Subject: crop-spraying drone, 20 L

We sell spraying equipment to farms and contractors through dealers' catalogues. Many of them have slopes and wet plots that no tractor can cross, and they ask us for a battery-powered, six-rotor spraying drone with a 20 L tank. We expect to sell 1,000 a year.

It must lift 20 kg of liquid at a take-off mass of no more than 55 kg. With the tank full, the rotors must be able to give at least 1.5 times the take-off weight, and one battery must hover it for six minutes. It must spray at least 4 L/min at 3 bar, and the droplets should be carried down into the crop. Spray tips are coloured to ISO 10625. It must hold its height over the ground and notice obstacles ahead.

It must take the pack our dealers already stock: 12 cells, 44.4 V, 22 Ah, 206 x 124 x 93 mm, 5 kg. A farmer changes it in the field without tools.

In flight it may measure 2.6 m over the rotor tips. For the road it has to go through a van door 1.4 m wide and 1.0 m high, and one person must pack and unpack it by hand, again without tools.

It lands on rough ground. A 2 g touchdown on one side of the undercarriage, with a full tank, must do no damage. It works in pesticide and liquid fertiliser, and is hosed down every evening.

We machine, cut and bend sheet, weld and assemble ourselves. Our regular suppliers cast, forge, press, extrude, print, coat, mould plastics and rubber, and make circuit boards.

## Design

**What a full tank does to the structure**

The mass budget without liquid is 24.2 kg. The pieces add up to about 27.8 kg, so I size for the heavier case, 27.8 + 20 = 47.8 kg.
- Hover: 47.8 x 9.81 / 6 = 78 N a rotor.
- Full thrust: an estimated 144 N a rotor. The structure is sized for 150 N.
- Landing: 2 x 47.8 x 9.81 = 938 N on one side, or 469 N on each of its two legs.

**Decisions**

1. **Rotors of 762 mm on an 800 mm radius.** Neighbouring discs clear each other by 38 mm, and the span is 1,600 + 762 = 2,362 mm. At equal thrust, 610 mm rotors need 762 / 610 = 1.25 times the induced power. That would cut about 7 minutes of hover to 5.6, which misses the target.

2. **Direct drive.** A rotor needs 5.2 N m at 4,000 rpm, and 5.2 x (2,950 / 4,000)² = 2.8 N m in hover. The motor is rated at 3 N m and peaks at 5.2. Hover is only 6% under that rating by estimate, so if the windings overheat on test the motor must grow. A gearbox would allow a smaller motor, but adds oil, seals and wear in a machine that is hosed daily. The steel ring behind the magnets is 2 mm thick, so it carries about 1.0 T x 5.5 / 2 / 2 = 1.4 T and does not saturate. Two 6001 bearings carry the shaft.

3. **Blades that fold on pivots.** Each hangs on an 8 mm shoulder screw and straightens as it spins. The eye is moulded round an aluminium thimble with a pressed-in bush, so the blade's nylon never rubs on the screw. The pull at full speed is estimated at 1.9 kN.

4. **Arms that fold sideways at the root.** The hinge stands 343 mm from the centre. Unplugging whole arms would mean breaking three leads and a hose on each of six arms. A hinge at 500 mm would leave only 300 mm of arm outboard, shorter than the 357 mm blade that has to lie back along it. Folded by 100 degrees, the rotor axes stand on a 552 mm radius. With the 61 mm radius of the pods, that makes 1.23 m across.

5. **A union nut to lock each arm.** It draws the arm's face onto the root socket and takes up the play, where a plain latch would keep its clearance. The moment is 150 N x 0.457 m = 69 N m. Over the 26.3 mm radius of the joint's face, that is a pull of 2.6 kN. The M60 x 2 thread is off after 4.5 turns, and the sleeve then slides clear.

6. **Arm tubes of phenolic laminate, 50 x 46 mm.** Carbon tube is stiffer, but it conducts, and it corrodes the aluminium next to it in wet fertiliser. Aluminium of 1 mm is also stiffer at this weight, but dents easily, and its drilled edges cut at live leads. The laminate sees a nominal stress of under 25 MPa at its worst hole and bears about 100. The hole's edge sees up to three times that, so fatigue must be worked out before release.

7. **Two hub plates, 66 mm apart.** Each arm puts 150 N x 0.559 m = 84 N m into the hub. Two 2.5 mm plates take it as a pair of forces in their planes, 84 / 0.0685 = 1.2 kN each. One plate would have to bend: at 10 mm it would bear 68 MPa and weigh twice the pair. The gap also houses the power board and the roots of the arms.

8. **A hanging tank, rotationally moulded in HDPE.** Blow moulding would leave a pinch-off seam in a loaded wall. The floor is pushed up into a vault that parts the liquid like a baffle and drains to a sump. Three hangers end in sockets with thumb screws. Six nozzles draw 6 x 0.8 = 4.8 L/min, so each filler cap has a valve that admits 5 L/min of air at 10 mbar.

9. **A nozzle under each rotor.** A spray boom would have to fold separately and would stand partly outside the downwash. Instead a stalk drops from each pod and puts the tip 281 mm below the arm. The yellow tips pass 0.8 L/min at 3 bar.

10. **Splayed legs on two skids.** Each leg leans 16 degrees, so 469 N acts 190 mm outside its flange: 89 N m. The welded sleeve is 39 mm across with a 4 mm wall there, a section of 3,500 mm³, which gives about 25 MPa. It is thinner below, where the heat of the weld does not reach. Sideways drift raises this to an estimated 65 MPa, against 110 for the softened metal. One leg alone on rough ground takes 938 N and 130 MPa: a miss, so the sleeve needs a thicker wall all along.

11. **The battery in the middle of the hub.** It sits on a tray through an opening in the upper plate, close to the centre, so a change of pack does not upset the balance. A rubber hatch in the canopy bares the plug, which is the isolator. It carries 250 A continuously and 500 A at peak; the craft draws about 150 A and 335 A.

12. **Electronics kept dry in separate rooms.** Each motor controller sits in its pod behind an O-ring, next to its motor. The pod's deck takes its heat. The terrain radar is under the tank, where it sees only the ground. The obstacle radar looks through the nose.

**Making 1,000 a year**

- Die casting, then machining of the seats: root sockets, pods, motor bases and rotor caps. They need draft and even walls.
- Injection moulding: canopy and lower shell in ASA; blades, pod covers and leg tees in PA6-GF30; caps in PP. Most inside corners are rounded.
- Routing: laminate plates and tray. Sawing to length: rails, and arm tubes, legs and skids, which are then drilled in jigs.
- Turning: sleeves, knuckles, shafts, posts and nozzle bodies.
- Laser cutting and welding: leg flanges with their sleeves, and the tank cradle.
- Die cutting and moulding of EPDM: seals, hatch and skid caps.
- Bought: battery, motor kits, bearings, pump, valves, radars, flight electronics and fasteners, and the loading ramp that is delivered with each craft.

**Leads and hoses**

Power and signal leads run through each folding joint and lie in waves in the tube, which supply the length that folding draws. A 6 mm hose passes under the hinge, enters the tube, leaves it ahead of the controller's room and runs under the pod cover. No liquid line enters that room.

**Order of assembly**

1. Build the motors, then the pods with controller, cover and nozzle.
2. Fit sockets, board and manifold to the lower plate. Add posts and the upper plate, then the leg mounts.
3. Fit the shell, legs and skids.
4. Fit sleeves, lock rings, knuckles, tubes and pods. Plug in the leads through the open battery bay and the hoses through the hand hole.
5. Close the belly, fit the tray, hang the cradle and pump, then the tank.
6. Fit avionics, battery, canopy and blades. The battery plug goes in last, and the hatch shuts over it.

**Check against the brief**

- 20 kg of liquid, take-off under 55 kg: met by the sum of the pieces, 47.8 kg; to be weighed. Tank: met, 20 L to the foot of its front neck.
- Thrust of 1.5 times the weight: 144 / 78 = 1.8 by estimate. To be tested.
- Six minutes of hover: 22 Ah x 0.8 / 150 A = 7.0 minutes. To be tested.
- 4 L/min at 3 bar: 4.8 L/min by the ratings of tips and pump; to be tested. The drip valves may take 0.7 of the pump's 3.5 bar and leave 2.8, so it needs more pressure. Tip colour: met, yellow for 0.8 L/min.
- Spray into the crop: nozzles lie in the downwash; drift to be tested.
- Height and obstacles: both radars are fitted; to be tested in flight.
- Stocked pack: met in size, with 7 mm at each side of the opening, and 6 mm at each end that rubber buffers fill. Changed without tools: met, but the canopy must come off with two thumb screws.
- Span 2.6 m: met, 2.36 m. Van door: met on the level, 1.23 m wide and 0.88 m high.
- Packed by one person: no tools are needed, but each lock needs 12 N m where a hand gives about 5, so it needs more leverage, to be tested with wet hands. Without its battery the craft weighs 22.8 kg. Its middle is 0.6 m from whoever lifts it, and common guidance allows a man only about 15 kg at arm's length. A ramp with rollers for the skids therefore comes with it: two rails 2.5 m long, folded in half for the road, which rise at 14 degrees to a van floor assumed to be 0.6 m up. A higher floor needs longer rails. The tilted craft takes 0.88 / cos 14° = 0.91 m of the door's height. As it tips over the sill, its front rotors stand at most 0.61 x sin 14° + 0.85 x cos 14° = 0.97 m above the van's floor, and the rollers may add 20 mm. That leaves 10 mm on an assumed floor height, which must be asked of the buyer before the rails' length is settled. Lifting one end onto the ramp takes half the weight, 11.4 kg, and the push is 22.8 x 9.81 x sin 14° = 54 N plus the rollers' drag. Loading by one person is to be tested. The arms must go round in two passes, because one stops at about 87 degrees while its neighbour is out.
- 2 g landing: missed on one leg (decision 10); to be tested with a thicker sleeve.
- Chemicals and hosing: to be tested. EPDM swells in oil-based sprays, so the seals they wet need FKM.

Weak spots:
- Laminate arms bend about 5 mm at full thrust.
- There is no main fuse, because a blown one would drop the craft. The pack's own protection would guard the leads, but drop it too. The buyer must be asked whether the stocked pack has it, and which plug; without protection, a fuse above 335 A is needed.
- Motor speed per volt, tank pressure while spraying, and warp of the canopy and shell must be measured on first pieces.

**Arm locks that could unscrew in flight**

A 5 N m hand torque preloads the lock by at most 5 / (0.15 x 0.03) = 1.1 kN, less than the 2.6 kN of full thrust, so the joint's faces part slightly under it. They part in hover too, at 78 x 0.457 / 0.0263 = 1.4 kN, and only friction then keeps the sleeve from working loose and the arm from folding. The locks therefore miss what safe flight needs. Each sleeve needs a sprung catch that stops it turning back until a hand releases it. Keeping the faces shut takes 2,600 x 0.15 x 0.03 = 12 N m, so the lock needs more leverage too. Where shaking overcomes the friction, the thread turns the sleeve back with up to 2.6 kN x 2 mm / 2π = 0.83 N m, or 26 N at its skin. With the added leverage, a hand that forgets the catch puts 12 / 0.032 = 375 N on it. Still to be worked out are teeth that hold the sleeve wherever it comes tight, a seat for the spring on the knuckle's collar, whose wall is only 2 mm thick at the flats, and room for the sleeve to slide back and the arm to fold. Whether wet hands can release the catch is to be tested.

The model that follows doesn't have this catch yet. That holds up its release: no craft may fly without it. Nor does the model show the bought loading ramp, and no craft may be delivered without that.

design.py (build123d, millimetres) builds the pieces and their assembly, and ends with product, the parts list, where each made piece names the folder of its shop programs. Its other words: bodies: what moves as one, the first standing still; joins: how the copies of a body hold; joints: a tree, each at 0 in the pose drawn; stops: copies that meet at the end of a range; cables: drawn only; order: each copy with the way it comes from, and how far; show: about six seconds of the product at work; carries: the load of its use; yearly: how many are made in a year; spec: the ratings, loads, sizes and flows of such a product; drives: what moves each axis; tools: tool points with their payload; balances: it walks, flies, swims or balances. Part 1 of 5:

FILE: design.py
"""Agricultural spraying hexacopter, 20 L: six folding arms, six direct-drive rotors, six drop nozzles."""

import functools
import math
from collections import namedtuple

from build123d import *


# ---- Layout. Hub and arm pieces measure z from the arm axes; gear pieces from the floor.
ARM_COUNT = 6
ARM_PITCH = 360 / ARM_COUNT
ARM_Z = 730
ROTOR_R = 800
ROTOR_ANGLES = (100, 145, 33, 83, 150, 28)
VOLTS = 44.4
GEAR_YAW = -30  # skids and tank lie along one pair of arms
CORE_D = {3: 2.5, 4: 3.3, 5: 4.2, 6: 5, 8: 6.8}  # ISO 261 coarse threads
PITCH = {3: 0.5, 4: 0.7, 5: 0.8, 6: 1, 8: 1.25}
CLEAR_D = {3: 3.4, 4: 4.5, 5: 5.5, 6: 6.6}  # ISO 273 medium

# ---- Hub plates
PLATE_T = 2.5
PLATE_IN = 33
PLATE_OUT = PLATE_IN + PLATE_T
LOWER_STAR = (307, 38, 199, 47)  # tip, its half width, valley, half width at the root
UPPER_STAR = (273, 37, 184, 45)
BAY = (138, 218)
POST_R, POST_ANGLES, POST_D, HANGER_SPACER = 172, (30, 150, 210, 330), 8, (12, 2.5)  # the last: across, wall
BAY_POSTS, BAY_NOTCH_R = (64, 232), 9  # four more posts keep the upper plate from buckling at the ends of the bay
BUFFER, BUFFER_GRIP = (48, 6.2, 4), 5  # long, ahead of the edge, over and under the plate
STUD_R, STUD_ANGLES, CANOPY_POST_ANGLES, CANOPY_POST_WAY = 148, (150, 330), (30, 210), 14
GROMMET_HOLE, GROMMET_BORE, _, GROMMET_LIP = GROMMET = (12, 8, 15, 2)
SHELL_GROMMET, HOSE_GROMMET, PHASE_GROMMET, STALK_GROMMET = (12, 8, 14, 1.5), (12, 8, 16, 2), (6, 3.6, 9, 1.5), (11, 9, 14, 1)
TRAY_POSTS, TRAY_EAR, TRAY_LIFT = (138, 150), 7, 30
TRAY_Z = -PLATE_IN + TRAY_LIFT
STRAP_W, STRAP_T, STRAP_Y = 20, 1.5, 45
BATTERY = (124, 206, 93)
PDB, PDB_HOLES, PDB_LIFT, PDB_T, BOARD_T = (100, 124), (64, 112), 10, 2, 1.6
SOCKET_Y, SOCKET, SOCKET_SCREW_X = 134, (46, 20), 29
PDB_CAN_OFFSET, PDB_FRONT_X, PDB_SIGNAL_AT = -13, (-7.5, 7.5), ((22, -45), (-22, -45))  # outlets for the avionics and the pump; signal sockets for the flight controller and the pump
PDB_Z, PDB_PLUG_Y = PDB_LIFT - PLATE_IN, 38
MAIN_LEAD_D, MAIN_LEAD_X, PDB_INLET, PDB_INLET_SLOT = 8.5, (6.5, 16.5), (14, 34), (16, 5.5)  # two 6 AWG leads to a pole, soldered into one slot; plus lies at +x
MANIFOLD, MANIFOLD_SCREW_X, HOSE_Z, FEED_Z = (56, 32), 12, -47, -60
DECK_WAYS = ((-92, -4), (92, -4), (48, -128))  # cable openings in the upper plate
DECK_WAY_D = 22
BELLY_WAY, BELLY_WAY_D = (0, -92), 20  # leads to the pump and the sensors below
GLAND, GLAND_R, GLAND_LEADS = (34, 3), 6.6, (4, 2.5, 2.5, 2.5, 2.5, 2, 2.5, 2)  # the first lead in the middle, the others round it
DROP_WAY, DROP_WAY_D = (55, -84), 26  # the same through the shell, with the pump's hose
HAND_HOLE_D, LID_D, LID_T = 150, 172, 1.5  # in the shell, under the manifold
LID_SCREW_R, LID_SCREW_ANGLE, LID_BOSS = 81, 15, (6.4, 8.5)
SWITCH_AT, SWITCH_D = (-26, -150), 16

# ---- Canopy and lower shell
CANOPY_WALL, CANOPY_EDGE, SKIRT_Z, SKIRT_DRAFT = 2.2, 8, -40, 1.5
CANOPY_BLEND, SHELL_BLEND = 1.2, 1  # radii of their inside corners, half a wall or more
TIP_R, TIP_HALF, FINGER_TAPER, VALLEY_R = 314, 43, 5, 205
EAVE_Z, ROOF_SLOPE, FINGER_BEVEL, VALLEY_BEVEL = 41, 16, 29, 41
HAUNCH, HAUNCH_HEADING = 5, (90 - FINGER_TAPER + ARM_PITCH / 2) / 2
CROWN_Y, CROWN_Z, CROWN_ARC, CROWN_HALF = 35, 148, 360, 84
RIDGE_SIDE, RIDGE_FRONT_HEADING, RIDGE_REAR_HEADING = 52, -21, 24
RIDGE_NOSE, RIDGE_TAIL = (-168, 72, 38), (168, 72, 22)  # y, z, lean
MOUTH_W, MOUTH_TOP, MOUTH_CORNER, MOUTH_DRAFT = 72, 34, 13, 2.2
WINDOW_AT, WINDOW, WINDOW_T, WINDOW_SINK, WINDOW_RIM = (132, -11), (46, 24), 2, 3, 1.5
HATCH_Y, HATCH_D, HATCH_RIM, HATCH_SINK, HATCH_FLANK = 160, 90, 4, 3, 30  # in the tail, over the battery's plug
HATCH_WALL, HATCH_BARB, HATCH_TAB = 1.6, 0.7, (30, 2.4, 10)
STUD_BOSS_Z, STUD_BOSS_D, INSERT_D, INSERT_L = 70, 8.6, 5, 6
SHELL_WALL, SHELL_EDGE, SHELL_INSET, SHELL_LEAN = 1.8, 5, 3.4, 12
SHELL_DRAFT, WELL_FLOOR, HOSE_SLOT_X = 6, 2.5, 276
WEDGE_Z, WEDGE_SLOPE, BELLY_Z = -58, 19, -78
NOSE_RIBS, NOSE_RIB_PITCH, NOSE_RIB = 7, 8, (7, 25)  # the last: below the rim, and long
CAMERA_AT = (44, -56)
SEAL, SEAL_T, SEAL_LEAN, GASKET_T, GASKET_W, WIPE = (85.8, 75.5), 2, 2.5, 2, 7, 0.9  # the canopy bends both aside by the wipe

# ---- Fold joint, measured along the arm from the hinge
FOLD_X, FOLD_Y, FOLD_RANGE = 343, 20, 100
PIN_D, PIN_L, PIN_WALL = 6, 30, 1.2  # ISO 8752; it springs against its eye, and holds a folded arm with about 4 N m
ROOT_START, ROOT_D, NOSE_D = -131, 56, 54
ROOT_BORE = ((52.8, ROOT_START), (51.4, -62), (49.8, -56), (49.2, -24), (47.2, -20), (46.8, 0))
ROOT_SCREWS = [(x, y) for x in (-125, -79) for y in (-22, 22)]
ROOT_BOSS_D = 8.5
LOCK_D, LOCK_PITCH, LOCK_THREAD, LOCK_TRAVEL = 60, 2, 10, 32  # M60 x 2: the sleeve is off its thread after 4.5 turns, and slides the rest
RING_X, RING_WIRE, RING_GROOVE, RING_GAP = -16, 2.5, 3, 8  # the gap in degrees
TONGUE_R, TONGUE_H, FORK_PLAY, RELIEF = 6.5, 16, 0.3, (-11.2, 10)
TONGUE_POCKET = (-5.9, 6, 8.6)  # its end, width and height
COLLAR_X, COLLAR_END, COLLAR_D, COLLAR_FLAT, COLLAR_STEP = 17, 56, 67, 33, (59, 52)  # the last: across, and where it starts
SLEEVE_D, SLEEVE_L, SLEEVE_END, SLEEVE_MOUTH, SLEEVE_LIP, SLEEVE_KNURL = 64, 56, COLLAR_X - 0.8, LOCK_D + 0.6, -23, 13
SLEEVE_STOP = SLEEVE_LIP - LOCK_TRAVEL
LOCK_SEAL, SEAL_GROOVE_W, SEAL_SQUEEZE = (57, 2), 3, 0.4  # the sleeve's plain mouth squeezes the ring fully until it is undone by 1.75 turns
FORK_D, KNUCKLE_BORE, SLOT_X = 57, 34, 8.45
KNUCKLE_RELIEF, KNUCKLE_POCKET = (21, 40, 62), (22.5, 9, 6.5)  # start, end, across; radius, flat side, corners
HOSE_X, HOSE_HOLE, BOLT_X, BOLT_HOLE, BOLT_SEAT = 31, HOSE_GROMMET[0], 47, 5.2, 31
TUBE_D, TUBE_WALL, TUBE_START = 50, 2, 14

# ---- Motor pod, measured from the rotor axis
POD_D, POD_TOP, POD_BOTTOM, POD_DECK = 122, 28, -29, 2
POD_BORE = (117.8, 116.8)
POD_LEAD_IN, LEAD_IN_ANGLE, LEAD_IN_EDGES = 1.6, 20, (0.3, 1)  # for the cover's O-ring, ISO 3601-2; rounded at the mouth and at the bore
SPIGOT_D, SPIGOT_END, SOCKET_END, POD_SOCKET_D = 54.5, -140, -61, TUBE_D + 0.2
CABLE_GROMMET_T, LEAD_Y = 6, -8
POD_GROMMET, HOSE_OUT_X = (14, 10, 18, 1.5), -82  # the hose leaves the tube ahead of the controller's room
TUBE_END = SOCKET_END - CABLE_GROMMET_T
TUBE_L = ROTOR_R + TUBE_END - FOLD_X - TUBE_START
DOG_X, DOG_BOSS, DOG_HOLE = -114, (11, 32.5), 5.1  # a screw's tip stands in the tube, sets the rotor upright and keeps the pod on
ARM_LEADS, LEAD_FAN, HOSE_D = ((4.5, 5.5), (4.5, 0), (3, -5)), 1.6, 6  # plus, minus, signal: across, and height in the tube; they fan out in the grommet
CLAMP_BEAD = (62, 3.5)
CLAMP_D, CLAMP_L, CLAMP_SCREWS, CLAMP_Z, CLAMP_HALF, SLIT_W = 58, 38, (-132, -118), -35, 7, 2
COVER_SEAT, COVER_PAD, COVER_SCREW_R, COVER_FLOOR = -24.8, 5.4, 52.5, -42.5
COVER_SPIGOT_D, COVER_SEAL, COVER_SHOULDER_D = 114.6, (114, 2), 117
COVER_SHOULDER_Z = POD_BOTTOM + POD_LEAD_IN  # the shoulder pushes the ring past the lead-in, where it is squeezed by 19 %
COVER_SEAL_Z = COVER_SHOULDER_Z + COVER_SEAL[1] / 2
HOSE_GROOVE, HOSE_RUN_Z = 7.6, -36.3  # it runs on under the cover, in a groove that is open below
BREATHER_X, BREATHER = 36, (3, 10, 0.4)  # the last: hole, across, thick
COVER_WALL, COVER_RIBS, COVER_RIB_T, COVER_RIB_TOP = 1.8, 12, 1.5, -30
COVER_BLEND, COVER_ROOT = 0.9, 0.4  # radii of the walls' inside corners, and at the roots of ribs and shoulders
ESC_D, ESC_Z, ESC_SCREW_R, ESC_SCREW_ANGLES = 96, 20.2, 42, (60, 180, 300)
SINK_X, SINK, SINK_Z, THERMAL_PAD_T = 28.5, (15, 46), 21, 1  # the transistors' heat goes into this boss of the deck
PHASE_WAYS, PHASE_LEAD_D, ESC_NOTCH = ((-10, 41), (0, 41), (10, 41)), 4, (28, 35, 3)  # the phase leads hang down through the board's notch: wide, its floor, corners
PHASE_SOCKETS, BULLET_HOLE, BULLET_L = ((41, -13), (41, 0), (41, 13)), 4.5, 8  # they open downward, and are plugged in plain view once the board is in
ESC_PADS = ((-36, -11), (-36, 11), (-28, -28))  # plus, minus, signal
FOOT_PCD, FOOT_PILOT, PILOT_END = 46, 28, 22

# ---- Motor 9116, 36 slots and 42 poles
BASE_D, BASE_T, BASE_LIFT, VENT_COUNT, VENT_TOP = 110, 3, 1, 24, 35.5
BASE_LAND_D, BASE_SEAL, BASE_GROOVE = 58.6, (52, 1.5), (2.1, 1.15)  # the groove: wide, deep
DRAIN = (29.4, 36.5, 5, 34)  # from and to a radius, wide, top
BEARING = (12, 28, 8)  # 6001
BEARING_Z = (30, 60)
BEARING_TOP = BEARING_Z[1] + BEARING[2]
SPACER = (BEARING[1] - 0.2, 1.4)  # across, wall
NECK_D, NECK_TOP, CLIP_GROOVE = 33, 71.5, (29.4, 1.3)  # DIN 472 28 x 1.2
NECK_NOTCH, MOTOR_PLUG = 3, (24.2, 3)  # two notches drain the well over the bearings, and a plug shuts the bore under them
STATOR_D, STATOR_BORE, STATOR_Z, STATOR_H, SLOTS, POLES = 91, 64, 44, 16, 36, 42
TOOTH_W, TOOTH_TIP_W, COIL_W = 3, 6, 5.4
BELL_D, BELL_BORE, BELL_Z, BELL_JOINT, BELL_RIM = 100, 97, 36.5, 68, 75
MAGNET_T, AIR_GAP, BELL_SKIRT = 2, 0.5, (98.4, 42.6)  # below the magnets the ring carries no flux, and is bored thin
BACK_IRON_BORE, BACK_IRON_TOP = STATOR_D + 2 * (AIR_GAP + MAGNET_T), STATOR_Z + STATOR_H + 1  # behind the magnets the ring is thick, and carries their flux unsaturated
CAP_TOP, CAP_UNDER, CAP_HUB_D, SPOKES, SPOKE_W = 80, 73, 40, 8, 4
WAVE_H = 0.8
PRELOAD_WASHER = (12.2, 18, 0.2, WAVE_H)  # bore, across, sheet, height as fitted; free it is 1.4 high
SHAFT_HEAD, SHAFT_BORE = (16, 2.5), (7.5, 34)  # the shaft is hollow from its head down
JOURNAL_D = BEARING[0] - 0.02  # f6, with room for retaining compound: the bell slides in by hand, and no press force passes the balls
PROP_PCD = 28

# ---- Propeller, 30 x 10: 78 N at 2950 rpm in hover, and 144 N for 5.2 N m at 4000 rpm
PROP_D, PROP_PITCH, PIVOT_R = 762, 254, 24
HOLDER_NECK_D, HOLDER_UNDER, HOLDER_TOP, HOLDER_D, HOLDER_POST_D, HOLDER_SEAT = 35, 83.5, 96, 39, 17, 87
HOLDER_POCKET = 9  # the pilot goes on up, to save weight
SHOULDER_D, SHOULDER_L, SHOULDER_M, SHOULDER_SEAT = 8, 20, 6, HOLDER_TOP - 1.7  # ISO 7379; sunk into the holder, so that its thread takes no shear
SHOULDER_HEAD, SHOULDER_NECK, SHOULDER_TIP = (13, 5.5, 4), (4.6, 2.6), 11  # across, high, key; across, long; below the shoulder
KEEPER_W, KEEPER_T, KEY_WAY_D = 20, 3.04, 5
KEEPER = (2 * PIVOT_R + KEEPER_W, KEEPER_W)
POST_TOP = SHOULDER_SEAT + SHOULDER_L - KEEPER_T
EYE_R, EYE_H, BLADE_WASHER = 15, 12, (8.4, 16, 1)
THIMBLE_D, THIMBLE_FLANGE, EYE_BEVEL = 13, (26, 3), 3.5  # the eye is moulded round an aluminium thimble, whose flange fills its core: across, thick
BUSH_D, BUSH_LEAD_IN = 10, 0.6  # wrapped bush 8 x 10 x 12, ISO 3547, in the thimble's H7 bore
BLADE_Z = HOLDER_TOP + BLADE_WASHER[2] + EYE_H / 2
BLADE_SPRING, SPRING_SEAT = (8.2, 16, 0.4), BLADE_Z + EYE_H / 2 + BLADE_WASHER[2]  # DIN 2093 C16: bore, across, sheet; free it is 0.9 high
SPRING_H = (POST_TOP - SPRING_SEAT) / 2  # two in series press 135 N, and still press if the stack is 0.4 thicker or thinner
BLADE_L = PROP_D / 2 - PIVOT_R
BLADE_ROWS = ((0, 14.5, -14.5, 10.6, 0), (EYE_R, 15, -15, 5.7, 0), (27, 16, -18, 5.7, 0.15), (48, 20, -28, 5.5, 0.7), (81, 27, -42, 4.3, 1), (197, 20, -31, 3.4, 1),
              (BLADE_L, 10, -16, 1.9, 1))  # x, leading edge, trailing edge, thickness, and how far the shank has become the foil
BLADE_SHAPE = ((0, 0, 0), (0.04, 0.6, 0.45), (0.14, 0.92, 0.83), (0.32, 1, 1), (0.55, 1, 0.86), (0.8, 0.97, 0.46), (0.95, 0.65, 0.13), (1, 0, 0))  # shares of the chord, and of the thickness in shank and foil
BLADE_STEPS, BLADE_EDGE, BLADE_CAMBER, BLADE_CONING, SHANK_RISE = 6, 0.9, 0.058, 0.5, 2.5  # in degrees; coning and rise let the pull take the lift's moment off the root
BLADE_RANGE = 105  # until the shank meets the holder's post

# ---- Nozzle
STALK_D, STALK_WALL, STALK_TOP, STALK_DROP, STALK_BEND, STALK_LEAN, STALK_RUN = 22, 1, -42, 34, 44, 25, 134
BOSS_END, STALK_RIVET_Z, STALK_HOLE_AT = -74, -67, 76  # the stalk is bonded in its boss, which fills the draft, and riveted
RIVET_D, RIVET_HOLE = 3.2, 3.3  # blind rivets, ISO 15977
FOOT_L, FOOT_DOME, FOOT_R, FOOT_BORE, FOOT_RIVET_Z = 44, 9, 12.7, STALK_D + 0.1, 34
NOZZLE_NECK, NOZZLE_D, NOZZLE_FLANGE, NOZZLE_THREAD, NOZZLE_END, CHAMBER_D = (13, 19), 46, 6, (40, 1.5), -35, 35
NECK_OVER, NOZZLE_CAP_RIBS = 6, 12  # the neck goes so far past its cross screw
INLET_R, NOZZLE_CAP_D, VALVE_T, TIP_FLANGE, TIP_D, ORIFICE_D = 14.8, 44.4, 1.5, (37, 1.5), 32, 1.5
TIP_WALL, TIP_BLEND = 1.6, 0.8
SWIRL_D, SWIRL_GROOVE, FEED_HOLE_D, FEED_HOLE_R, CORE_FLAT = 5, (1.2, 1.4), 2.5, 7, 13.6

# ---- Landing gear, measured along each leg from the skid's axis
SKID_X, SKID_D, SKID_WALL, SKID_L = 365, 38, 1, 760
SKID_CAP, CAP_FLUTES = (49, 72, 5), (10, 8.4, 21.7, 14)  # across, long, end wall; flutes inside give a softer landing: how many, wide, out to a radius, short of the end
SKID_Z = SKID_CAP[0] / 2
LEG_Y, LEG_LEAN, LEG_D, LEG_WALL, LEG_TOP = 120, 16, 36, 0.8, 600
TEE_L, TEE_D, TEE_BEAD, TEE_H, BRANCH_D, TEE_BOLT_Z, TEE_BLEND = 104, 44, 48, 86, 42, 66, 2
FLANGE_T, FLANGE_X, FLANGE_HALF, FLANGE_SCREWS = 6.35, (180, 244), 40, [(x, y) for x in (187, 237) for y in (-34, 34)]
FLANGE_Z, FLANGE_EYE = ARM_Z - PLATE_OUT - FLANGE_T, (212, 17.5, 26)  # an eye inside the sleeve vents the weld: x, y, across
WEB, WEB_WALL, FLANGE_WASHER = (60, 10), 1, (12, 4.3, 1)  # ISO 7093
LEG_REACH = (FLANGE_Z - SKID_Z) / math.cos(math.radians(LEG_LEAN))
LEG_SLEEVE_D, LEG_SLEEVE_START, LEG_BOLT_Z = 39, 505, 522
BUTT_WALL, BUTT_Z, BUTT_TAPER = 4, 652, 8  # the sleeve is bored thin for the leg, and left thick as far as the weld softens it
BRACE_D, BRACE_Z = 9, 372

# ---- Tank, measured from the middle of its bottom. It holds 20 L to the foot of the front neck, and 23.7 L brim-full
TANK_Y, TANK_Z = -20, 172
TANK, TANK_WALL, TANK_EDGE, TANK_CORNER, TANK_HEEL, TANK_SHOULDER = (356, 326, 325), 2.2, 14, 34, 20, 16
BAND_Z, BAND_H, BAND_OUT = 237, 9, 9
HUMP, HUMP_H = (176, 196), 11
WELL_W, WELL_Y, WELL_Z = 132, -66, 282
PANEL, PANEL_Z, PANEL_DEEP, PLAQUE, PANEL_STEP = (208, 176), 134, 4, (146, 92), (130, 20)
VAULT_HALF, VAULT_Y, VAULT_Z, VAULT_EDGE = 141, -42, 192, 26  # the floor is pushed up, open behind: half its width and its height at the back, its front at the floor
VAULT_DRAFT, VAULT_LEAN, VAULT_OVERHANG, VAULT_PITCH, VAULT_FALL = 1.5, 2, 20, 7, 3  # its roof sheds to both sides and to the front, so that all drains to the sump
SOLE_X, SOLE_H, SOLE_FRONT, SOLE_BACK = (96, 146), 5, 30, -72
Neck = namedtuple("Neck", "d pitch bore high cap_d cap_h ribs")
FILLER, PORT = Neck(68, 4, 57, 26, 76, 27, 16), Neck(45, 3, 36, 20, 52, 21, 12)  # the caps are off in four turns; the necks are turned and welded on
NECK_FLANGE, CAP_WALL, CAP_STEP, RELIEF_PITCHES = 3, 3, 1, 1.5
CAP_SEAL_T, CAP_SEAL_GAP = 2, 1.6  # free and squeezed
BULKHEAD_D, BULKHEAD_PITCH = 12, 1.5  # M12 x 1.5, for the vents and sensors in the caps
VENT_THREAD_L, VENT_L, VENT_SPOUT, VENT_CHAMBER, VENT_MOUTH = 10, 14, 10, 7, 3  # a vent's stem holds its valve, and ends in a spout that the nut passes over
TANK_TOP, HUMP_TOP = TANK[2], TANK[2] + HUMP_H
FILLERS_AT = ((0, -112, WELL_Z), (-36, 0, HUMP_TOP))
PORTS_AT = ((-126, -104, TANK_TOP), (40, -14, HUMP_TOP))
DRAIN_AT, FILTER_D, FILTER_TOP, SUCTION_D, TAIL_L = (-36, -80, 0), 30, 20, 12, 16  # in the sump
RADAR_AT, RADAR_PAD, RADAR_SCREW_X, RADAR_BOSS = (46, -80), (68, 30, 2.5), 29, (7, 10.5)
HANGERS_AT = ((130, -88), (130, 88), (-130, -15))
HANGER_D, HANGER_WALL, HANGER_SOCKET, HANGER_FLOOR, HANGER_PIN_Z, PLUG_HEAD, PLUG_L = 20, 1.5, (32, 25), 4, 17, 3, 16
SOCKET_BORE, SOCKET_HOLE, THUMB_SEAT = HANGER_D + 1, 7, 14
HANGER_WASHER = (18, 6.4, 1.6)  # ISO 7093
RIVET_NUT_HOLE, RIVET_NUT_HEAD = 9, 1.5
PAD_W, PAD_L, PAD_T, LUG_L, LUG_DROP = 52, 80, 5, 110, 18  # under a full tank the roof beside them bears 4 MPa
SOCKET_Z = TANK_TOP + PAD_T + RIVET_NUT_HEAD
HANGER_FOOT = SOCKET_Z + HANGER_FLOOR
HANGER_TOP = ARM_Z - PLATE_OUT - TANK_Z
HOOP_D, HOOP_WALL, HOOP_BEND, HOOP_Z = 10, 1.5, 25, 415
PUMP_PLATE, PUMP_PLATE_T, PUMP_X, PUMP, PUMP_SCREWS = (80, 190), 1.9, 15, (76, 123, 52), (58, 70)
RAIL_X, RAIL_D, RAIL_WALL, RAIL_L, RAIL_CAP = 168, 20, 1, 284, (26, 32, 3)
RAIL_Z, CLIP_Y, CLIP_T, CLIP_W, CLIP_SOLE = -14.5, 72, 3, 18, 16

UP, DOWN = (Align.CENTER, Align.CENTER, Align.MIN), (Align.CENTER, Align.CENTER, Align.MAX)
Drilling = namedtuple("Drilling", "at along d depth tap tap_depth", defaults=(0, 0))


def sin(degrees):
    return math.sin(math.radians(degrees))


def cos(degrees):
    return math.cos(math.radians(degrees))


def tan(degrees):
    return math.tan(math.radians(degrees))


def polar(r, angle):
    return r * cos(angle), r * sin(angle)


def grid(size):
    return [(i * size[0] / 2, j * size[1] / 2) for i in (-1, 1) for j in (-1, 1)]


def section(points, axis="Z"):
    """The half section of a round piece, as (diameter, place along the axis); a third number rounds that corner."""
    plane = {"Z": Plane.XZ, "X": Plane.YX, "Y": Plane.XY}[axis]
    with BuildSketch(plane) as sketch:
        Polygon(*[(d / 2, along) for d, along, *radius in points], align=None)
        for d, along, radius in (point for point in points if len(point) > 2):
            fillet(sketch.vertices().sort_by_distance((d / 2, along, 0))[0], radius)
    return sketch.sketch


def turned(points, axis="Z"):
    with BuildPart() as piece:
        revolve(section(points, axis), getattr(Axis, axis))
    return piece.part


def tapped(at, along, m, deep, through=False):
    """A coarse metric hole; a blind one is drilled three pitches further."""
    return Drilling(at, along, CORE_D[m], deep + (0 if through else 3 * PITCH[m]), m, deep)


def drill(holes):
    sizes = [(hole, hole.d, hole.depth) for hole in holes] + [(hole, hole.tap, hole.tap_depth) for hole in holes if hole.tap]
    for size in dict.fromkeys(size[1:] for size in sizes):
        with Locations(*[Plane(hole.at, z_dir=hole.along) for hole, d, depth in sizes if (d, depth) == size]):
            Cylinder(size[0] / 2, size[1], align=UP, mode=Mode.SUBTRACT)


def facet(at, heading, rise):
    """A plane through a point, facing out along a heading and up by the rise."""
    return Plane(at, z_dir=(cos(rise) * cos(heading), cos(rise) * sin(heading), sin(rise)))


def faceted(facets, edge, inset, stock=None):
    """The body within the facets, its edges rounded, drawn in all round by the inset."""
    with BuildPart() as body:
        add(stock) if stock else Box(1200, 1200, 1200)
        for plane in facets:
            split(bisect_by=plane.offset(-edge), keep=Keep.BOTTOM)
        offset(amount=edge - inset, kind=Kind.ARC)
    return body.part


def lying_in(edges, plane):
    return [edge for edge in edges if all(abs(plane.to_local_coords(edge @ t).Z) < 0.001 for t in (0, 0.4, 1))]


def all_round(body):
    return [body.rotate(Axis.Z, k * ARM_PITCH, transform=True) for k in range(ARM_COUNT)]


def star(tip, tip_half, valley, root_half, corner=6):
    root = (valley - root_half * sin(ARM_PITCH / 2)) / cos(ARM_PITCH / 2)
    finger = [(root, -root_half), (tip, -tip_half), (tip, tip_half), (root, root_half)]
    with BuildSketch() as sketch:
        Polygon(*[Vector(p).rotate(Axis.Z, k * ARM_PITCH) for k in range(ARM_COUNT) for p in finger], align=None)
        fillet(sketch.vertices(), corner)
    return sketch.sketch


# ---- Frames
HUB = Pos(0, 0, ARM_Z)
TURNS = [Rot(0, 0, k * ARM_PITCH) for k in range(ARM_COUNT)]
ARMS = [HUB * turn for turn in TURNS]
FOLDS = [arm * Pos(FOLD_X, 0, 0) for arm in ARMS]
PODS = [arm * Pos(ROTOR_R, 0, 0) for arm in ARMS]
ROTORS = [pod * Rot(0, 0, angle - k * ARM_PITCH) for k, (pod, angle) in enumerate(zip(PODS, ROTOR_ANGLES))]
PIVOTS = [rotor * Rot(0, 0, side) * Pos(PIVOT_R, 0, 0) for rotor in ROTORS for side in (0, 180)]
KNEE = Pos(-STALK_BEND, 0, STALK_TOP - STALK_DROP) * Rot(0, STALK_LEAN, 0) * Pos(STALK_BEND, 0, 0)  # the stalk runs down its -z
FOOT = KNEE * Pos(0, 0, -STALK_RUN - FOOT_DOME)
NOZZLE = Pos(FOOT.position) * Pos(0, 0, -math.sqrt(FOOT_R**2 - (NOZZLE_NECK[0] / 2) ** 2))
GEAR = Rot(0, 0, GEAR_YAW)
SKIDS = [GEAR * Rot(0, 0, side) * Pos(SKID_X, 0, SKID_Z) * Rot(0, -LEG_LEAN, 0) for side in (0, 180)]
LEGS = [skid * Pos(0, y, 0) for skid in SKIDS for y in (-LEG_Y, LEG_Y)]
LEG_ARMS = (5, 0, 2, 3)  # the arm over each leg
TANK_AT = GEAR * Pos(0, TANK_Y, TANK_Z)
HANGERS_XY = [tuple((TANK_AT * Pos(x, y, 0)).position)[:2] for x, y in HANGERS_AT]
POSTS_XY = [polar(POST_R, a) for a in POST_ANGLES]
STUDS_XY, CANOPY_POSTS_XY = ([polar(STUD_R, a) for a in angles] for angles in (STUD_ANGLES, CANOPY_POST_ANGLES))
BOSSES_XY = STUDS_XY + CANOPY_POSTS_XY


def spot(frame, x=0, y=0, z=0):
    return [round(v, 3) for v in (frame * Pos(x, y, z)).position]


def way(frame, x=0, y=0, z=0):
    return [round(v, 5) for v in (frame * Pos(x, y, z)).position - frame.position]


# ================================================================ Canopy and lower shell
def ridge_facet(heading):
    return facet((CROWN_HALF if cos(heading) > 0 else -CROWN_HALF, CROWN_Y, CROWN_Z), heading, RIDGE_SIDE)


def crease(inset):
    """Where a finger's side meets the valley's wall, drawn in by the inset."""
    half, valley = TIP_HALF - inset / cos(FINGER_TAPER) + TIP_R * tan(FINGER_TAPER), VALLEY_R - inset
    x = (valley - half * sin(ARM_PITCH / 2)) / (cos(ARM_PITCH / 2) - tan(FINGER_TAPER) * sin(ARM_PITCH / 2))
    return Vector(x, half - x * tan(FINGER_TAPER))


def haunch_facet(side, finger_rise, valley_rise):
    """It fills the crease, halfway between the two faces."""
    corner = crease(EAVE_Z * tan(SKIRT_DRAFT)) + polar(HAUNCH, HAUNCH_HEADING)
    normal = facet((0, 0, 0), side * (90 - FINGER_TAPER), finger_rise).z_dir + facet((0, 0, 0), side * ARM_PITCH / 2, valley_rise).z_dir
    return Plane((corner.X, side * corner.Y, EAVE_Z), z_dir=normal)


@functools.cache
def canopy_body(inset):
    eave = EAVE_Z * tan(SKIRT_DRAFT)
    floor = facet((0, 0, SKIRT_Z - 30), 0, -90)
    roofs = [facet((*polar(TIP_R, k * ARM_PITCH), EAVE_Z), k * ARM_PITCH, 90 - ROOF_SLOPE) for k in range(ARM_COUNT)]
    sides = [facet((TIP_R, s * (TIP_HALF - eave), EAVE_Z), s * (90 - FINGER_TAPER), rise) for s in (-1, 1) for rise in (SKIRT_DRAFT, FINGER_BEVEL)]
    finger = faceted([floor, roofs[0], facet((TIP_R, 0, 0), 0, MOUTH_DRAFT), facet((140, 0, 0), 180, 0), *sides], CANOPY_EDGE, inset)
    headings = [(k + 0.5) * ARM_PITCH for k in range(ARM_COUNT)]
    blends = [haunch_facet(s, *rises) for s in (-1, 1) for rises in ((SKIRT_DRAFT, SKIRT_DRAFT), (FINGER_BEVEL, VALLEY_BEVEL))]
    haunch = faceted([floor, roofs[0], facet((160, 0, 0), 180, 0), *blends], CANOPY_EDGE, inset)
    valleys = [facet((*polar(VALLEY_R - eave, a), EAVE_Z), a, rise) for a in headings for rise in (SKIRT_DRAFT, VALLEY_BEVEL)]
    flanks = [ridge_facet(a) for h in (RIDGE_FRONT_HEADING, RIDGE_REAR_HEADING) for a in (h, 180 - h)]
    ends = [facet((0, y, z), math.copysign(90, y), lean) for y, z, lean in (RIDGE_NOSE, RIDGE_TAIL)]
    skirts = [facet((*polar(VALLEY_R - 30, a), RIDGE_NOSE[1]), a, 20) for a in headings if abs(cos(a)) > 0.5]
    with BuildPart() as arc:
        with Locations((0, CROWN_Y, CROWN_Z - CROWN_ARC)):
            Cylinder(CROWN_ARC - CANOPY_EDGE, 600, rotation=(0, 90, 0))
    with BuildPart() as body:
        add(faceted([floor, *roofs, *valleys], CANOPY_EDGE, inset))
        add(all_round(finger + haunch))
        add(faceted([facet((0, 0, EAVE_Z), 0, -90), *flanks, *ends, *skirts], CANOPY_EDGE, inset, arc.part))
        fillet(body.edges(Select.NEW), CANOPY_BLEND + inset)
        with BuildSketch(window_plane().offset(-WINDOW_SINK - inset)):  # the window's sunk surround
            rim = WINDOW_RIM + inset * tan(22.5)
            RectangleRounded(WINDOW[0] + 2 * rim, WINDOW[1] + 2 * rim, 4 + rim)
        extrude(amount=4 * WINDOW_SINK, taper=-45, mode=Mode.SUBTRACT)
        fillet(body.edges(Select.NEW) if inset else lying_in(body.edges(), window_plane().offset(-WINDOW_SINK)), CANOPY_BLEND)
        with BuildSketch(hatch_plane().offset(-inset)):  # the hatch's seat
            Circle(HATCH_D / 2 + HATCH_RIM + 1 + inset * tan(HATCH_FLANK / 2))
        extrude(amount=40, taper=HATCH_FLANK - 90, mode=Mode.SUBTRACT)
        fillet(body.edges(Select.NEW) if inset else lying_in(body.edges(), hatch_plane()), CANOPY_BLEND)
        split(bisect_by=Plane.XY.offset(SKIRT_Z - inset))
    return body.part


def window_plane():
    flank = ridge_facet(RIDGE_FRONT_HEADING)
    x, y = WINDOW_AT
    z = flank.origin.Z - ((x - flank.origin.X) * flank.z_dir.X + (y - flank.origin.Y) * flank.z_dir.Y) / flank.z_dir.Z
    return Plane((x, y, z), x_dir=(*polar(1, RIDGE_FRONT_HEADING + 90), 0), z_dir=flank.z_dir)


def hatch_plane():
    """It lies in the rear valley's bevel, and its y runs up the slope."""
    rise = (VALLEY_R - EAVE_Z * tan(SKIRT_DRAFT) - HATCH_Y) / tan(VALLEY_BEVEL)
    return Plane((0, HATCH_Y, EAVE_Z + rise), x_dir=(-1, 0, 0), z_dir=facet((0, 0, 0), 90, VALLEY_BEVEL).z_dir).offset(-HATCH_SINK)


def hatch_opening():
    with BuildPart() as opening:
        with BuildSketch(hatch_plane()):
            Circle(HATCH_D / 2)
        extrude(amount=-CANOPY_WALL)
    return opening.part


def canopy_openings():
    with BuildPart() as mouth:
        with BuildSketch(Plane.YZ.offset(TIP_R - 14)) as outline:
            with Locations((0, SKIRT_Z - 5)):
                Trapezoid(MOUTH_W + 3, MOUTH_TOP - SKIRT_Z + 5, 89, align=(Align.CENTER, Align.MIN))
            fillet(outline.vertices().group_by(Axis.Y)[-1], MOUTH_CORNER)
        extrude(amount=20)
    with BuildPart() as window:
        with BuildSketch(window_plane().offset(-WINDOW_SINK)):
            RectangleRounded(*WINDOW, 4)
        extrude(amount=6, both=True, dir=(0, 0, 1))
    return all_round(mouth.part) + [window.part, hatch_opening()]


def canopy_bosses():
    """Four bosses with brass inserts for the studs and posts."""
    with BuildPart() as bosses:
        with Locations(*[(x, y, STUD_BOSS_Z) for x, y in BOSSES_XY]):
            Cone(STUD_BOSS_D / 2, STUD_BOSS_D / 2 + 0.4, 40, align=UP)
        add(canopy_body(CANOPY_WALL / 2), mode=Mode.INTERSECT)
        with Locations(*[(x, y, STUD_BOSS_Z) for x, y in BOSSES_XY]):
            Cylinder(INSERT_D / 2, INSERT_L, align=UP, mode=Mode.SUBTRACT)
            Cone(INSERT_D / 2, INSERT_D / 2 - 0.4, 40, align=UP, mode=Mode.SUBTRACT)
    return bosses.part


def make_canopy():
    with BuildPart() as canopy:
        add(canopy_body(0))
        add(canopy_body(CANOPY_WALL), mode=Mode.SUBTRACT)
        add(canopy_openings(), mode=Mode.SUBTRACT)
        add(canopy_bosses())
        fillet(canopy.edges(Select.NEW), CANOPY_BLEND / 2)
    return canopy.part


def make_window():
    with BuildPart() as window:
        with BuildSketch():
            RectangleRounded(WINDOW[0] + 8, WINDOW[1] + 6, 6)
        extrude(amount=WINDOW_T)
    return window.part


def make_hatch():
    """Torn open by its tab, it bares the battery's plug: that goes in last, with the canopy screwed down, and comes out first.."""
    rim, neck, under = HATCH_D + 2 * HATCH_RIM, HATCH_D + 0.3, -CANOPY_WALL
    with BuildPart() as hatch:
        revolve(section([(0, HATCH_WALL), (rim - 2, HATCH_WALL), (rim, 0.8), (rim, 0), (neck, 0), (neck, under), (HATCH_D + 2 * HATCH_BARB, under - 0.3), (HATCH_D - 1.5, under - 3), (HATCH_D - 4, under - 3), (HATCH_D - 4.4, 0), (0, 0)]), Axis.Z)
        with BuildSketch(Plane.XY.offset(HATCH_WALL)):
            with Locations((0, -HATCH_D / 2 + HATCH_TAB[2])):
                RectangleRounded(*HATCH_TAB[:2], 1)
        extrude(amount=HATCH_TAB[2], taper=1.5)
    return hatch.part


STUD_SEAT = PLATE_OUT + GROMMET_LIP
STUD_BODY_D, STUD_TIP = 10, PLATE_IN - 9
STUD_HEAD = [(3, STUD_BOSS_Z + 6.5), (4, STUD_BOSS_Z + 6), (4, STUD_BOSS_Z + 1.5), (3, STUD_BOSS_Z + 1.5), (3, STUD_BOSS_Z), (STUD_BODY_D - 1, STUD_BOSS_Z), (STUD_BODY_D, STUD_BOSS_Z - 0.5)]
STUD_FOOT = [(STUD_BODY_D, STUD_SEAT), (GROMMET_BORE - 0.2, STUD_SEAT), (GROMMET_BORE - 0.2, STUD_TIP + 6), (4, STUD_TIP)]
CANOPY_POST_FOOT = [(STUD_BODY_D, 1.5 - PLATE_IN), (STUD_BODY_D - 1, -PLATE_IN)]
CANOPY_POST_HOLE = tapped((0, 0, -PLATE_IN), (0, 0, 1), 6, 10)


def make_canopy_stud():
    """It slips into a rubber grommet and sets the canopy's place."""
    with BuildPart() as stud:
        revolve(section([(0, STUD_HEAD[0][1]), *STUD_HEAD, *STUD_FOOT, (0, STUD_TIP)]), Axis.Z)
    return stud.part


def make_canopy_post():
    """A thumb screw under the belly draws it onto the lower plate. With the plug pulled and both undone, the canopy lifts off for a battery change."""
    with BuildPart() as post:
        revolve(section([(0, STUD_HEAD[0][1]), *STUD_HEAD, *CANOPY_POST_FOOT, (0, -PLATE_IN)]), Axis.Z)
        drill([CANOPY_POST_HOLE])
    return post.part


@functools.cache
def shell_body(inset):
    rim = -PLATE_OUT
    lid = facet((0, 0, rim + 20), 0, 90)
    sides = [facet((TIP_R, s * (TIP_HALF - SHELL_INSET), rim), s * (90 - FINGER_TAPER), -SHELL_DRAFT) for s in (-1, 1)]
    nose = [facet((TIP_R - SHELL_INSET, 0, rim), 0, -SHELL_DRAFT), facet((TIP_R - SHELL_INSET, 0, rim - 5), 0, WEDGE_SLOPE - 90)]
    finger = faceted([lid, facet((0, 0, WEDGE_Z), 0, -90), facet((150, 0, 0), 180, 0), *sides, *nose], SHELL_EDGE, inset)
    valleys = [facet((*polar(VALLEY_R - SHELL_INSET, (k + 0.5) * ARM_PITCH), rim), (k + 0.5) * ARM_PITCH, -SHELL_LEAN) for k in range(ARM_COUNT)]
    cheeks = [facet((*polar(VALLEY_R + 8, k * ARM_PITCH), WEDGE_Z), k * ARM_PITCH, -35) for k in range(ARM_COUNT)]
    with BuildPart() as body:
        add(faceted([lid, facet((0, 0, BELLY_Z), 0, -90), *valleys, *cheeks], SHELL_EDGE, inset))
        add(all_round(finger))
        fillet(body.edges(Select.NEW), SHELL_BLEND + inset / 2)
        split(bisect_by=Plane.XY.offset(rim + inset), keep=Keep.BOTTOM)
    return body.part


CAMERA_HOLE = Drilling((CAMERA_AT[0], -VALLEY_R, CAMERA_AT[1]), (0, 1, 0), 11, 14)


LID_XY = [polar(LID_SCREW_R, LID_SCREW_ANGLE + 90 * k) for k in range(4)]


def shell_openings():
    """Ways for the legs, hangers, hoses and screws."""
    with BuildPart() as openings:
        with BuildSketch(Plane.XY.offset(BELLY_Z - 1)):
            for leg in LEGS:
                top, foot = spot(leg, z=LEG_REACH - 12), spot(leg, z=LEG_SLEEVE_START)
                SlotCenterPoint([(a + b) / 2 for a, b in zip(top, foot)][:2], foot[:2], LEG_SLEEVE_D + 6)
            with PolarLocations(HOSE_SLOT_X, ARM_COUNT):
                SlotOverall(36, 12)
            with Locations(*HANGERS_XY):
                Circle(HANGER_D / 2 + 2)
            with Locations(DROP_WAY):
                Circle(DROP_WAY_D / 2)
            with Locations(*CANOPY_POSTS_XY):
                Circle(GROMMET_HOLE / 2)
            with Locations(SWITCH_AT):
                Circle(SWITCH_D / 2 + 0.2)
        extrude(amount=-PLATE_OUT - BELLY_Z - 4, taper=1)
    return openings.part


def screw_wells():
    with BuildPart() as wells:
        with Locations(*[(x, y, -PLATE_OUT - WELL_FLOOR) for x, y in POSTS_XY]):
            Cone(6, 5, -PLATE_OUT - BELLY_Z, align=DOWN)
            fillet(wells.edges().group_by(Axis.Z)[-1], SHELL_BLEND)
            Cylinder(CLEAR_D[4] / 2, 2 * WELL_FLOOR + 2)
        with Locations(*[(x, y, BELLY_Z) for x, y in LID_XY]):  # pilots for the lid's tapping screws
            Cone(1.2, 1.05, LID_BOSS[1], align=UP)
    return wells.part


def shell_moulding():
    drop, length = NOSE_RIB
    with BuildPart() as shell:
        add(shell_body(0))
        with BuildSketch(Plane.XY.offset(-PLATE_OUT - drop)):  # ribs on the radar's face
            with Locations((0, SHELL_INSET - VALLEY_R + drop * tan(SHELL_LEAN) + 0.1)), GridLocations(NOSE_RIB_PITCH, 0, NOSE_RIBS, 1):
                Rectangle(2.6, 8, align=(Align.CENTER, Align.MIN))
        extrude(amount=-length, taper=1.5)
        fillet(shell.edges(Select.NEW), SHELL_BLEND)
        add(shell_body(SHELL_WALL), mode=Mode.SUBTRACT)
        with Locations(*[(x, y, -PLATE_OUT) for x, y in POSTS_XY]):
            Cone(6 + SHELL_WALL, 5 + SHELL_WALL, -PLATE_OUT - BELLY_Z - 1, align=DOWN)
        fillet(shell.edges(Select.NEW), SHELL_BLEND)
        with Locations(*[(x, y, BELLY_Z) for x, y in LID_XY]):
            Cone(LID_BOSS[0] / 2 + 0.2, LID_BOSS[0] / 2, LID_BOSS[1], align=UP)
        fillet(lying_in(shell.edges(Select.NEW), Plane.XY.offset(BELLY_Z + SHELL_WALL)), SHELL_BLEND)
        add([shell_openings(), screw_wells()], mode=Mode.SUBTRACT)
    return shell.part


def make_lower_shell():
    with BuildPart() as shell:
        add(shell_moulding())
        drill([CAMERA_HOLE, Drilling((0, 0, BELLY_Z), (0, 0, 1), HAND_HOLE_D, SHELL_WALL)])
    return shell.part


def make_belly_lid():
    """It shuts the hand hole against the spray."""
    with BuildPart() as lid:
        with BuildSketch():
            Circle(LID_D / 2)
            with Locations(*LID_XY):
                Circle(CLEAR_D[3] / 2, mode=Mode.SUBTRACT)
        extrude(amount=LID_T)
    return lid.part


GLAND_XY = [(0, 0)] + [polar(GLAND_R, 360 * n / (len(GLAND_LEADS) - 1)) for n in range(len(GLAND_LEADS) - 1)]


def make_belly_gland():
    """Stuck over the lower plate's cable hole, it closes on each lead and keeps it off the cut edge."""
    with BuildPart() as gland:
        with BuildSketch():
            Circle(GLAND[0] / 2)
            for at, d in zip(GLAND_XY, GLAND_LEADS):
                with Locations(at):
                    Circle(d / 2, mode=Mode.SUBTRACT)
        extrude(amount=GLAND[1])
    return gland.part


def make_arm_seal():
    """A splash guard behind the canopy's mouth: it wipes the lock sleeve inside and the canopy outside.."""
    with BuildPart() as seal:
        with BuildSketch() as outline:
            with Locations((0, -PLATE_OUT)):
                Trapezoid(*SEAL, 90 - SEAL_LEAN, align=(Align.CENTER, Align.MIN))
            fillet(outline.vertices().group_by(Axis.Y)[-1], 5)
            fillet(outline.vertices().group_by(Axis.Y)[0], 1)
            Circle(SLEEVE_D / 2 - 0.5, mode=Mode.SUBTRACT)
        extrude(amount=SEAL_T)
    return seal.part

def make_canopy_gasket():
    """A wiper on the lower plate, along one valley of the skirt."""
    skin = CANOPY_WALL - WIPE + (GASKET_T - PLATE_IN) * tan(SKIRT_DRAFT)
    corner, fill = crease(skin), (HAUNCH + skin * (1 / cos(HAUNCH_HEADING - ARM_PITCH / 2) - 1)) / sin(HAUNCH_HEADING - ARM_PITCH / 2)
    side = [corner + polar(run, -FINGER_TAPER) for run in (LOWER_STAR[0] - 3 - corner.X, fill)]
    edge = [point.rotate(Axis.Z, -ARM_PITCH / 2) for point in (*side, corner + polar(fill, 90 + ARM_PITCH / 2))]
    with BuildPart() as gasket:
        with BuildSketch():
            with BuildLine():
                Polyline(*edge, *[(p.X, -p.Y) for p in reversed(edge)])
                offset(amount=GASKET_W, side=Side.LEFT)
            make_face()
        extrude(amount=GASKET_T, dir=(0, 0, 1))
    return gasket.part


# ================================================================ Hub plates
def on_arms(points, arms=range(ARM_COUNT)):
    return [tuple(spot(TURNS[k], x, y)[:2]) for k in arms for x, y in points]


ROOT_XY = on_arms([(FOLD_X + x, y) for x, y in ROOT_SCREWS])
FLANGE_XY = on_arms(FLANGE_SCREWS, LEG_ARMS)
MANIFOLD_XY = [(s * MANIFOLD_SCREW_X, 0) for s in (-1, 1)]
SOCKET_XY = [(s * SOCKET_SCREW_X, SOCKET_Y) for s in (-1, 1)]
SHARED_HOLES = [(p, CLEAR_D[4]) for p in ROOT_XY + POSTS_XY + grid(BAY_POSTS) + FLANGE_XY] + [(p, CLEAR_D[6]) for p in HANGERS_XY]
LOWER_HOLES = SHARED_HOLES + [(p, CLEAR_D[4]) for p in grid(TRAY_POSTS) + MANIFOLD_XY] + [(p, CLEAR_D[3]) for p in grid(PDB_HOLES)] + [(p, CLEAR_D[6]) for p in CANOPY_POSTS_XY]
UPPER_HOLES = SHARED_HOLES + [(p, GROMMET_HOLE) for p in STUDS_XY] + [(p, CANOPY_POST_WAY) for p in CANOPY_POSTS_XY] + [(p, CLEAR_D[3]) for p in SOCKET_XY]
TRAY_HOLES = [(p, CLEAR_D[4]) for p in grid(TRAY_POSTS)]


def plate(outline, holes):
    with BuildPart() as sheet:
        extrude(outline, amount=PLATE_T, dir=(0, 0, 1))
        drill([Drilling((*p, 0), (0, 0, 1), d, PLATE_T) for p, d in holes])
    return sheet.part


def lower_plate_outline():
    with BuildSketch() as outline:
        add(star(*LOWER_STAR))
        with Locations(BELLY_WAY):
            Circle(BELLY_WAY_D / 2, mode=Mode.SUBTRACT)
    return outline.sketch


def upper_plate_outline():
    with BuildSketch() as outline:
        add(star(*UPPER_STAR))
        RectangleRounded(*BAY, 10, mode=Mode.SUBTRACT)
        with Locations(*grid(TRAY_POSTS)):  # the tray lifts out through the bay, and bares the board's sockets
            Circle(BAY_NOTCH_R, mode=Mode.SUBTRACT)
        with Locations(*DECK_WAYS):
            Circle(DECK_WAY_D / 2, mode=Mode.SUBTRACT)
        with Locations((0, SOCKET_Y)):
            RectangleRounded(SOCKET[0] + 0.6, SOCKET[1] + 0.6, 3.3, mode=Mode.SUBTRACT)
    return outline.sketch


def tray_outline():
    with BuildSketch() as outline:
        Rectangle(BATTERY[0], TRAY_POSTS[1])
        with GridLocations(0, TRAY_POSTS[1], 1, 2):
            SlotCenterToCenter(TRAY_POSTS[0], 2 * TRAY_EAR)
        fillet(outline.vertices().filter_by(lambda corner: abs(abs(corner.X) - BATTERY[0] / 2) < 0.01), 4)
        with GridLocations(50, 70, 2, 2):
            RectangleRounded(38, 56, 8, mode=Mode.SUBTRACT)
    return outline.sketch


def make_lower_plate():
    return plate(lower_plate_outline(), LOWER_HOLES)


def make_upper_plate():
    return plate(upper_plate_outline(), UPPER_HOLES)


def make_battery_tray():
    return plate(tray_outline(), TRAY_HOLES)


POST_HOLES = [tapped((0, 0, s * PLATE_IN), (0, 0, -s), 4, 9) for s in (1, -1)]


def make_hub_post():
    with BuildPart() as post:
        Cylinder(POST_D / 2, 2 * PLATE_IN)
        drill(POST_HOLES)
    return post.part


def make_hanger_spacer():
    return tube(*HANGER_SPACER, -PLATE_IN, PLATE_IN, "Z")


def make_hub_web():
    """Two of them stand over each leg, round its bolts, and share its moment between the plates."""
    with BuildPart() as web:
        with BuildSketch():
            Rectangle(*WEB)
            Rectangle(WEB[0] - 2 * WEB_WALL, WEB[1] - 2 * WEB_WALL, mode=Mode.SUBTRACT)
        extrude(amount=PLATE_IN, both=True)
    return web.part


def make_distribution_board():
    with BuildPart() as board:
        with BuildSketch():
            RectangleRounded(*PDB, 4)
            with Locations(*grid(PDB_HOLES)):
                Circle(1.6, mode=Mode.SUBTRACT)
            with Locations(*[(s * PDB_INLET[0], PDB_INLET[1]) for s in (-1, 1)]):
                SlotOverall(*PDB_INLET_SLOT, mode=Mode.SUBTRACT)
        extrude(amount=PDB_T)
    return board.part


# ================================================================ Fold joint and arm
ROOT_HOLES = [tapped((x, y, s * PLATE_IN), (0, 0, -s), 4, 9) for x, y in ROOT_SCREWS for s in (-1, 1)]
ROOT_PIN_HOLE = Drilling((0, FOLD_Y, TONGUE_H / 2), (0, 0, -1), PIN_D, TONGUE_H)
RING_GROOVE_D, RING_R = NOSE_D - RING_WIRE, NOSE_D / 2


def root_bore():
    return turned([(0, ROOT_START), *ROOT_BORE, (0, 0)], "X")


def tongue_pocket():
    """It cores the tongue out from behind, leaving a closed box."""
    with BuildPart() as pocket:
        with BuildSketch(Plane.YZ.offset(TONGUE_POCKET[0])):
            with Locations((FOLD_Y, 0)):
                RectangleRounded(*TONGUE_POCKET[1:], 1)
        extrude(amount=-32, taper=-1.2)
        with BuildSketch(Plane.YZ.offset(RELIEF[0] - 2)):  # the box's inner wall ends blunt
            with Locations((RELIEF[1] + 1, 0)):
                RectangleRounded(FOLD_Y - RELIEF[1], TONGUE_POCKET[2] + 0.6, 1, align=(Align.MIN, Align.CENTER))
        extrude(amount=-24, taper=-1.2)
    return pocket.part


def root_casting(nose_d=NOSE_D):
    rib = TONGUE_R - 0.3
    with BuildPart() as root:
        revolve(section([(0, ROOT_START), (ROOT_D, ROOT_START), (ROOT_D, -1.7), (ROOT_D - 3.4, 0), (0, 0)], "X"), Axis.X)
        for side in (-1, 1):
            with BuildSketch(Plane.XY.offset(side * PLATE_IN)):
                with Locations(*ROOT_SCREWS):
                    Circle(ROOT_BOSS_D / 2)
            extrude(amount=-side * PLATE_IN, taper=-1.5)
        add(root_bore(), mode=Mode.SUBTRACT)
        with BuildSketch(Plane.YZ.offset(RELIEF[0])):  # the rib that carries the tongue
            with Locations((FOLD_Y, 0)):
                Rectangle(2 * rib, TONGUE_H)
        with BuildSketch(Plane.YZ.offset(RELIEF[0] - 22)):
            with Locations((FOLD_Y + rib - 0.4, 0)):
                Rectangle(0.8, TONGUE_H - 6)
        loft()
        for side in (-1, 1):  # room for the knuckle's fork
            with BuildSketch():
                with Locations(RELIEF):
                    Rectangle(30, 40, align=Align.MIN)
            extrude(amount=side * LOCK_D, taper=-1.5, mode=Mode.SUBTRACT)
        with BuildSketch():
            with Locations((0, FOLD_Y)):
                Circle(TONGUE_R)
                Rectangle(2 - RELIEF[0], 2 * TONGUE_R, align=(Align.MAX, Align.CENTER))
        extrude(amount=TONGUE_H / 2, both=True, taper=1)
        add(tongue_pocket(), mode=Mode.SUBTRACT)
        add(tube(SLEEVE_D, (SLEEVE_D - nose_d) / 2, SLEEVE_STOP, TONGUE_R, "X"), mode=Mode.SUBTRACT)  # the nose, on which the sleeve slides
        with Locations((0, FOLD_Y, 0)):
            Cylinder(PIN_D / 2 - 0.4, TONGUE_H, mode=Mode.SUBTRACT)
    return root.part


def make_root_socket():
    with BuildPart() as root:
        add(root_casting())
        with Locations(Plane.YZ.offset(RING_X)):
            Torus((RING_GROOVE_D + RING_GROOVE) / 2, RING_GROOVE / 2, mode=Mode.SUBTRACT)
        drill([*ROOT_HOLES, ROOT_PIN_HOLE])
    return root.part


def make_lock_ring():
    """Sprung half way into the root socket's groove, it is the collar that the sleeve pulls on."""
    with BuildPart() as wire:
        Torus(RING_R, RING_WIRE / 2, major_angle=360 - RING_GAP, align=Align.NONE)
    return wire.part


SLEEVE_START, SLEEVE_CLEAR_D, LIP_D = SLEEVE_END - SLEEVE_L, LOCK_D + 0.2, NOSE_D + 0.2
SLEEVE_THREAD = (LOCK_THREAD - 1, -1)
SLEEVE_CONE = [(LIP_D + 3.8, RING_X + 0.2), (LIP_D, RING_X - 1.7)]  # at 45 degrees, it hoops the ring in its groove
SLEEVE_SKIN = [(SLEEVE_D - 0.6, SLEEVE_END), (SLEEVE_D, SLEEVE_END - 0.3), (SLEEVE_D, SLEEVE_START + 0.5), (SLEEVE_D - 1, SLEEVE_START)]
SLEEVE_LEAD_IN = [(SLEEVE_MOUTH + 0.8, SLEEVE_END), (SLEEVE_MOUTH, SLEEVE_END - 0.7), (SLEEVE_MOUTH, SLEEVE_THREAD[0])]
SLEEVE_SKIRT = [(LIP_D, SLEEVE_LIP), (SLEEVE_CLEAR_D, SLEEVE_LIP), (SLEEVE_CLEAR_D, SLEEVE_START)]


def make_lock_sleeve():
    """A union nut: it draws the knuckle onto the root socket's face, so the arm has no play, and the O-ring under its mouth
    drags with twice the torque that the arm's moment can put on the thread.
    Its outer end is knurled for a wet hand."""
    inside = [*SLEEVE_LEAD_IN, *[(LOCK_D, x) for x in SLEEVE_THREAD], (SLEEVE_CLEAR_D, SLEEVE_THREAD[1]), (SLEEVE_CLEAR_D, SLEEVE_CONE[0][1]), *SLEEVE_CONE, *SLEEVE_SKIRT]
    with BuildPart() as sleeve:
        revolve(section(SLEEVE_SKIN + inside[::-1], "X"), Axis.X)
    return sleeve.part


SEAL_GROOVE_D, SEAL_GROOVE_END = SLEEVE_MOUTH - 2 * (LOCK_SEAL[1] - SEAL_SQUEEZE), LOCK_THREAD + SEAL_GROOVE_W
KNUCKLE_NOSE = [(FORK_D - 1, -TONGUE_R), (FORK_D, 0.5 - TONGUE_R), (FORK_D, 0), (LOCK_D, (LOCK_D - FORK_D) / 2)]
KNUCKLE_COLLAR = [(COLLAR_D - 4, COLLAR_X), (COLLAR_D, COLLAR_X + 2), (COLLAR_D, COLLAR_STEP[1] - 1), (COLLAR_D - 2, COLLAR_STEP[1]), COLLAR_STEP, (COLLAR_STEP[0], COLLAR_END - 1), (COLLAR_STEP[0] - 2, COLLAR_END)]
KNUCKLE_INSIDE = [(TUBE_D + 1.1, COLLAR_END), (TUBE_D + 0.1, COLLAR_END - 0.5), (TUBE_D + 0.1, TUBE_START), (TUBE_D - 2 * TUBE_WALL, TUBE_START), (KNUCKLE_BORE, LOCK_THREAD), (KNUCKLE_BORE, -TONGUE_R)]
KNUCKLE_SEATS = [Drilling((BOLT_X, 0, s * COLLAR_FLAT), (0, 0, -s), 13, COLLAR_FLAT - BOLT_SEAT) for s in (1, -1)]  # room for an 8 mm socket
PIN_SEATS = [Drilling((0, FOLD_Y, s * LOCK_D / 2), (0, 0, -s), 7, LOCK_D / 2 - PIN_L / 2) for s in (1, -1)]
KNUCKLE_PIN_HOLE = Drilling((0, FOLD_Y, PIN_L / 2), (0, 0, -1), PIN_D, PIN_L)
KNUCKLE_HOLES = [Drilling((BOLT_X, 0, s * BOLT_SEAT), (0, 0, -s), BOLT_HOLE, 9) for s in (1, -1)] + [Drilling((HOSE_X, 0, -COLLAR_FLAT), (0, 0, 1), HOSE_HOLE, 7)]


def knuckle_pocket():
    """It saves weight, and gives the leads room."""
    radius, flat, corner = KNUCKLE_POCKET
    with BuildSketch() as outline:
        Circle(radius)
        split(bisect_by=Plane.YZ.offset(flat), keep=Keep.BOTTOM)
        fillet(outline.vertices().filter_by_position(Axis.X, flat - 0.1, flat + 0.1), corner)
    return outline.sketch
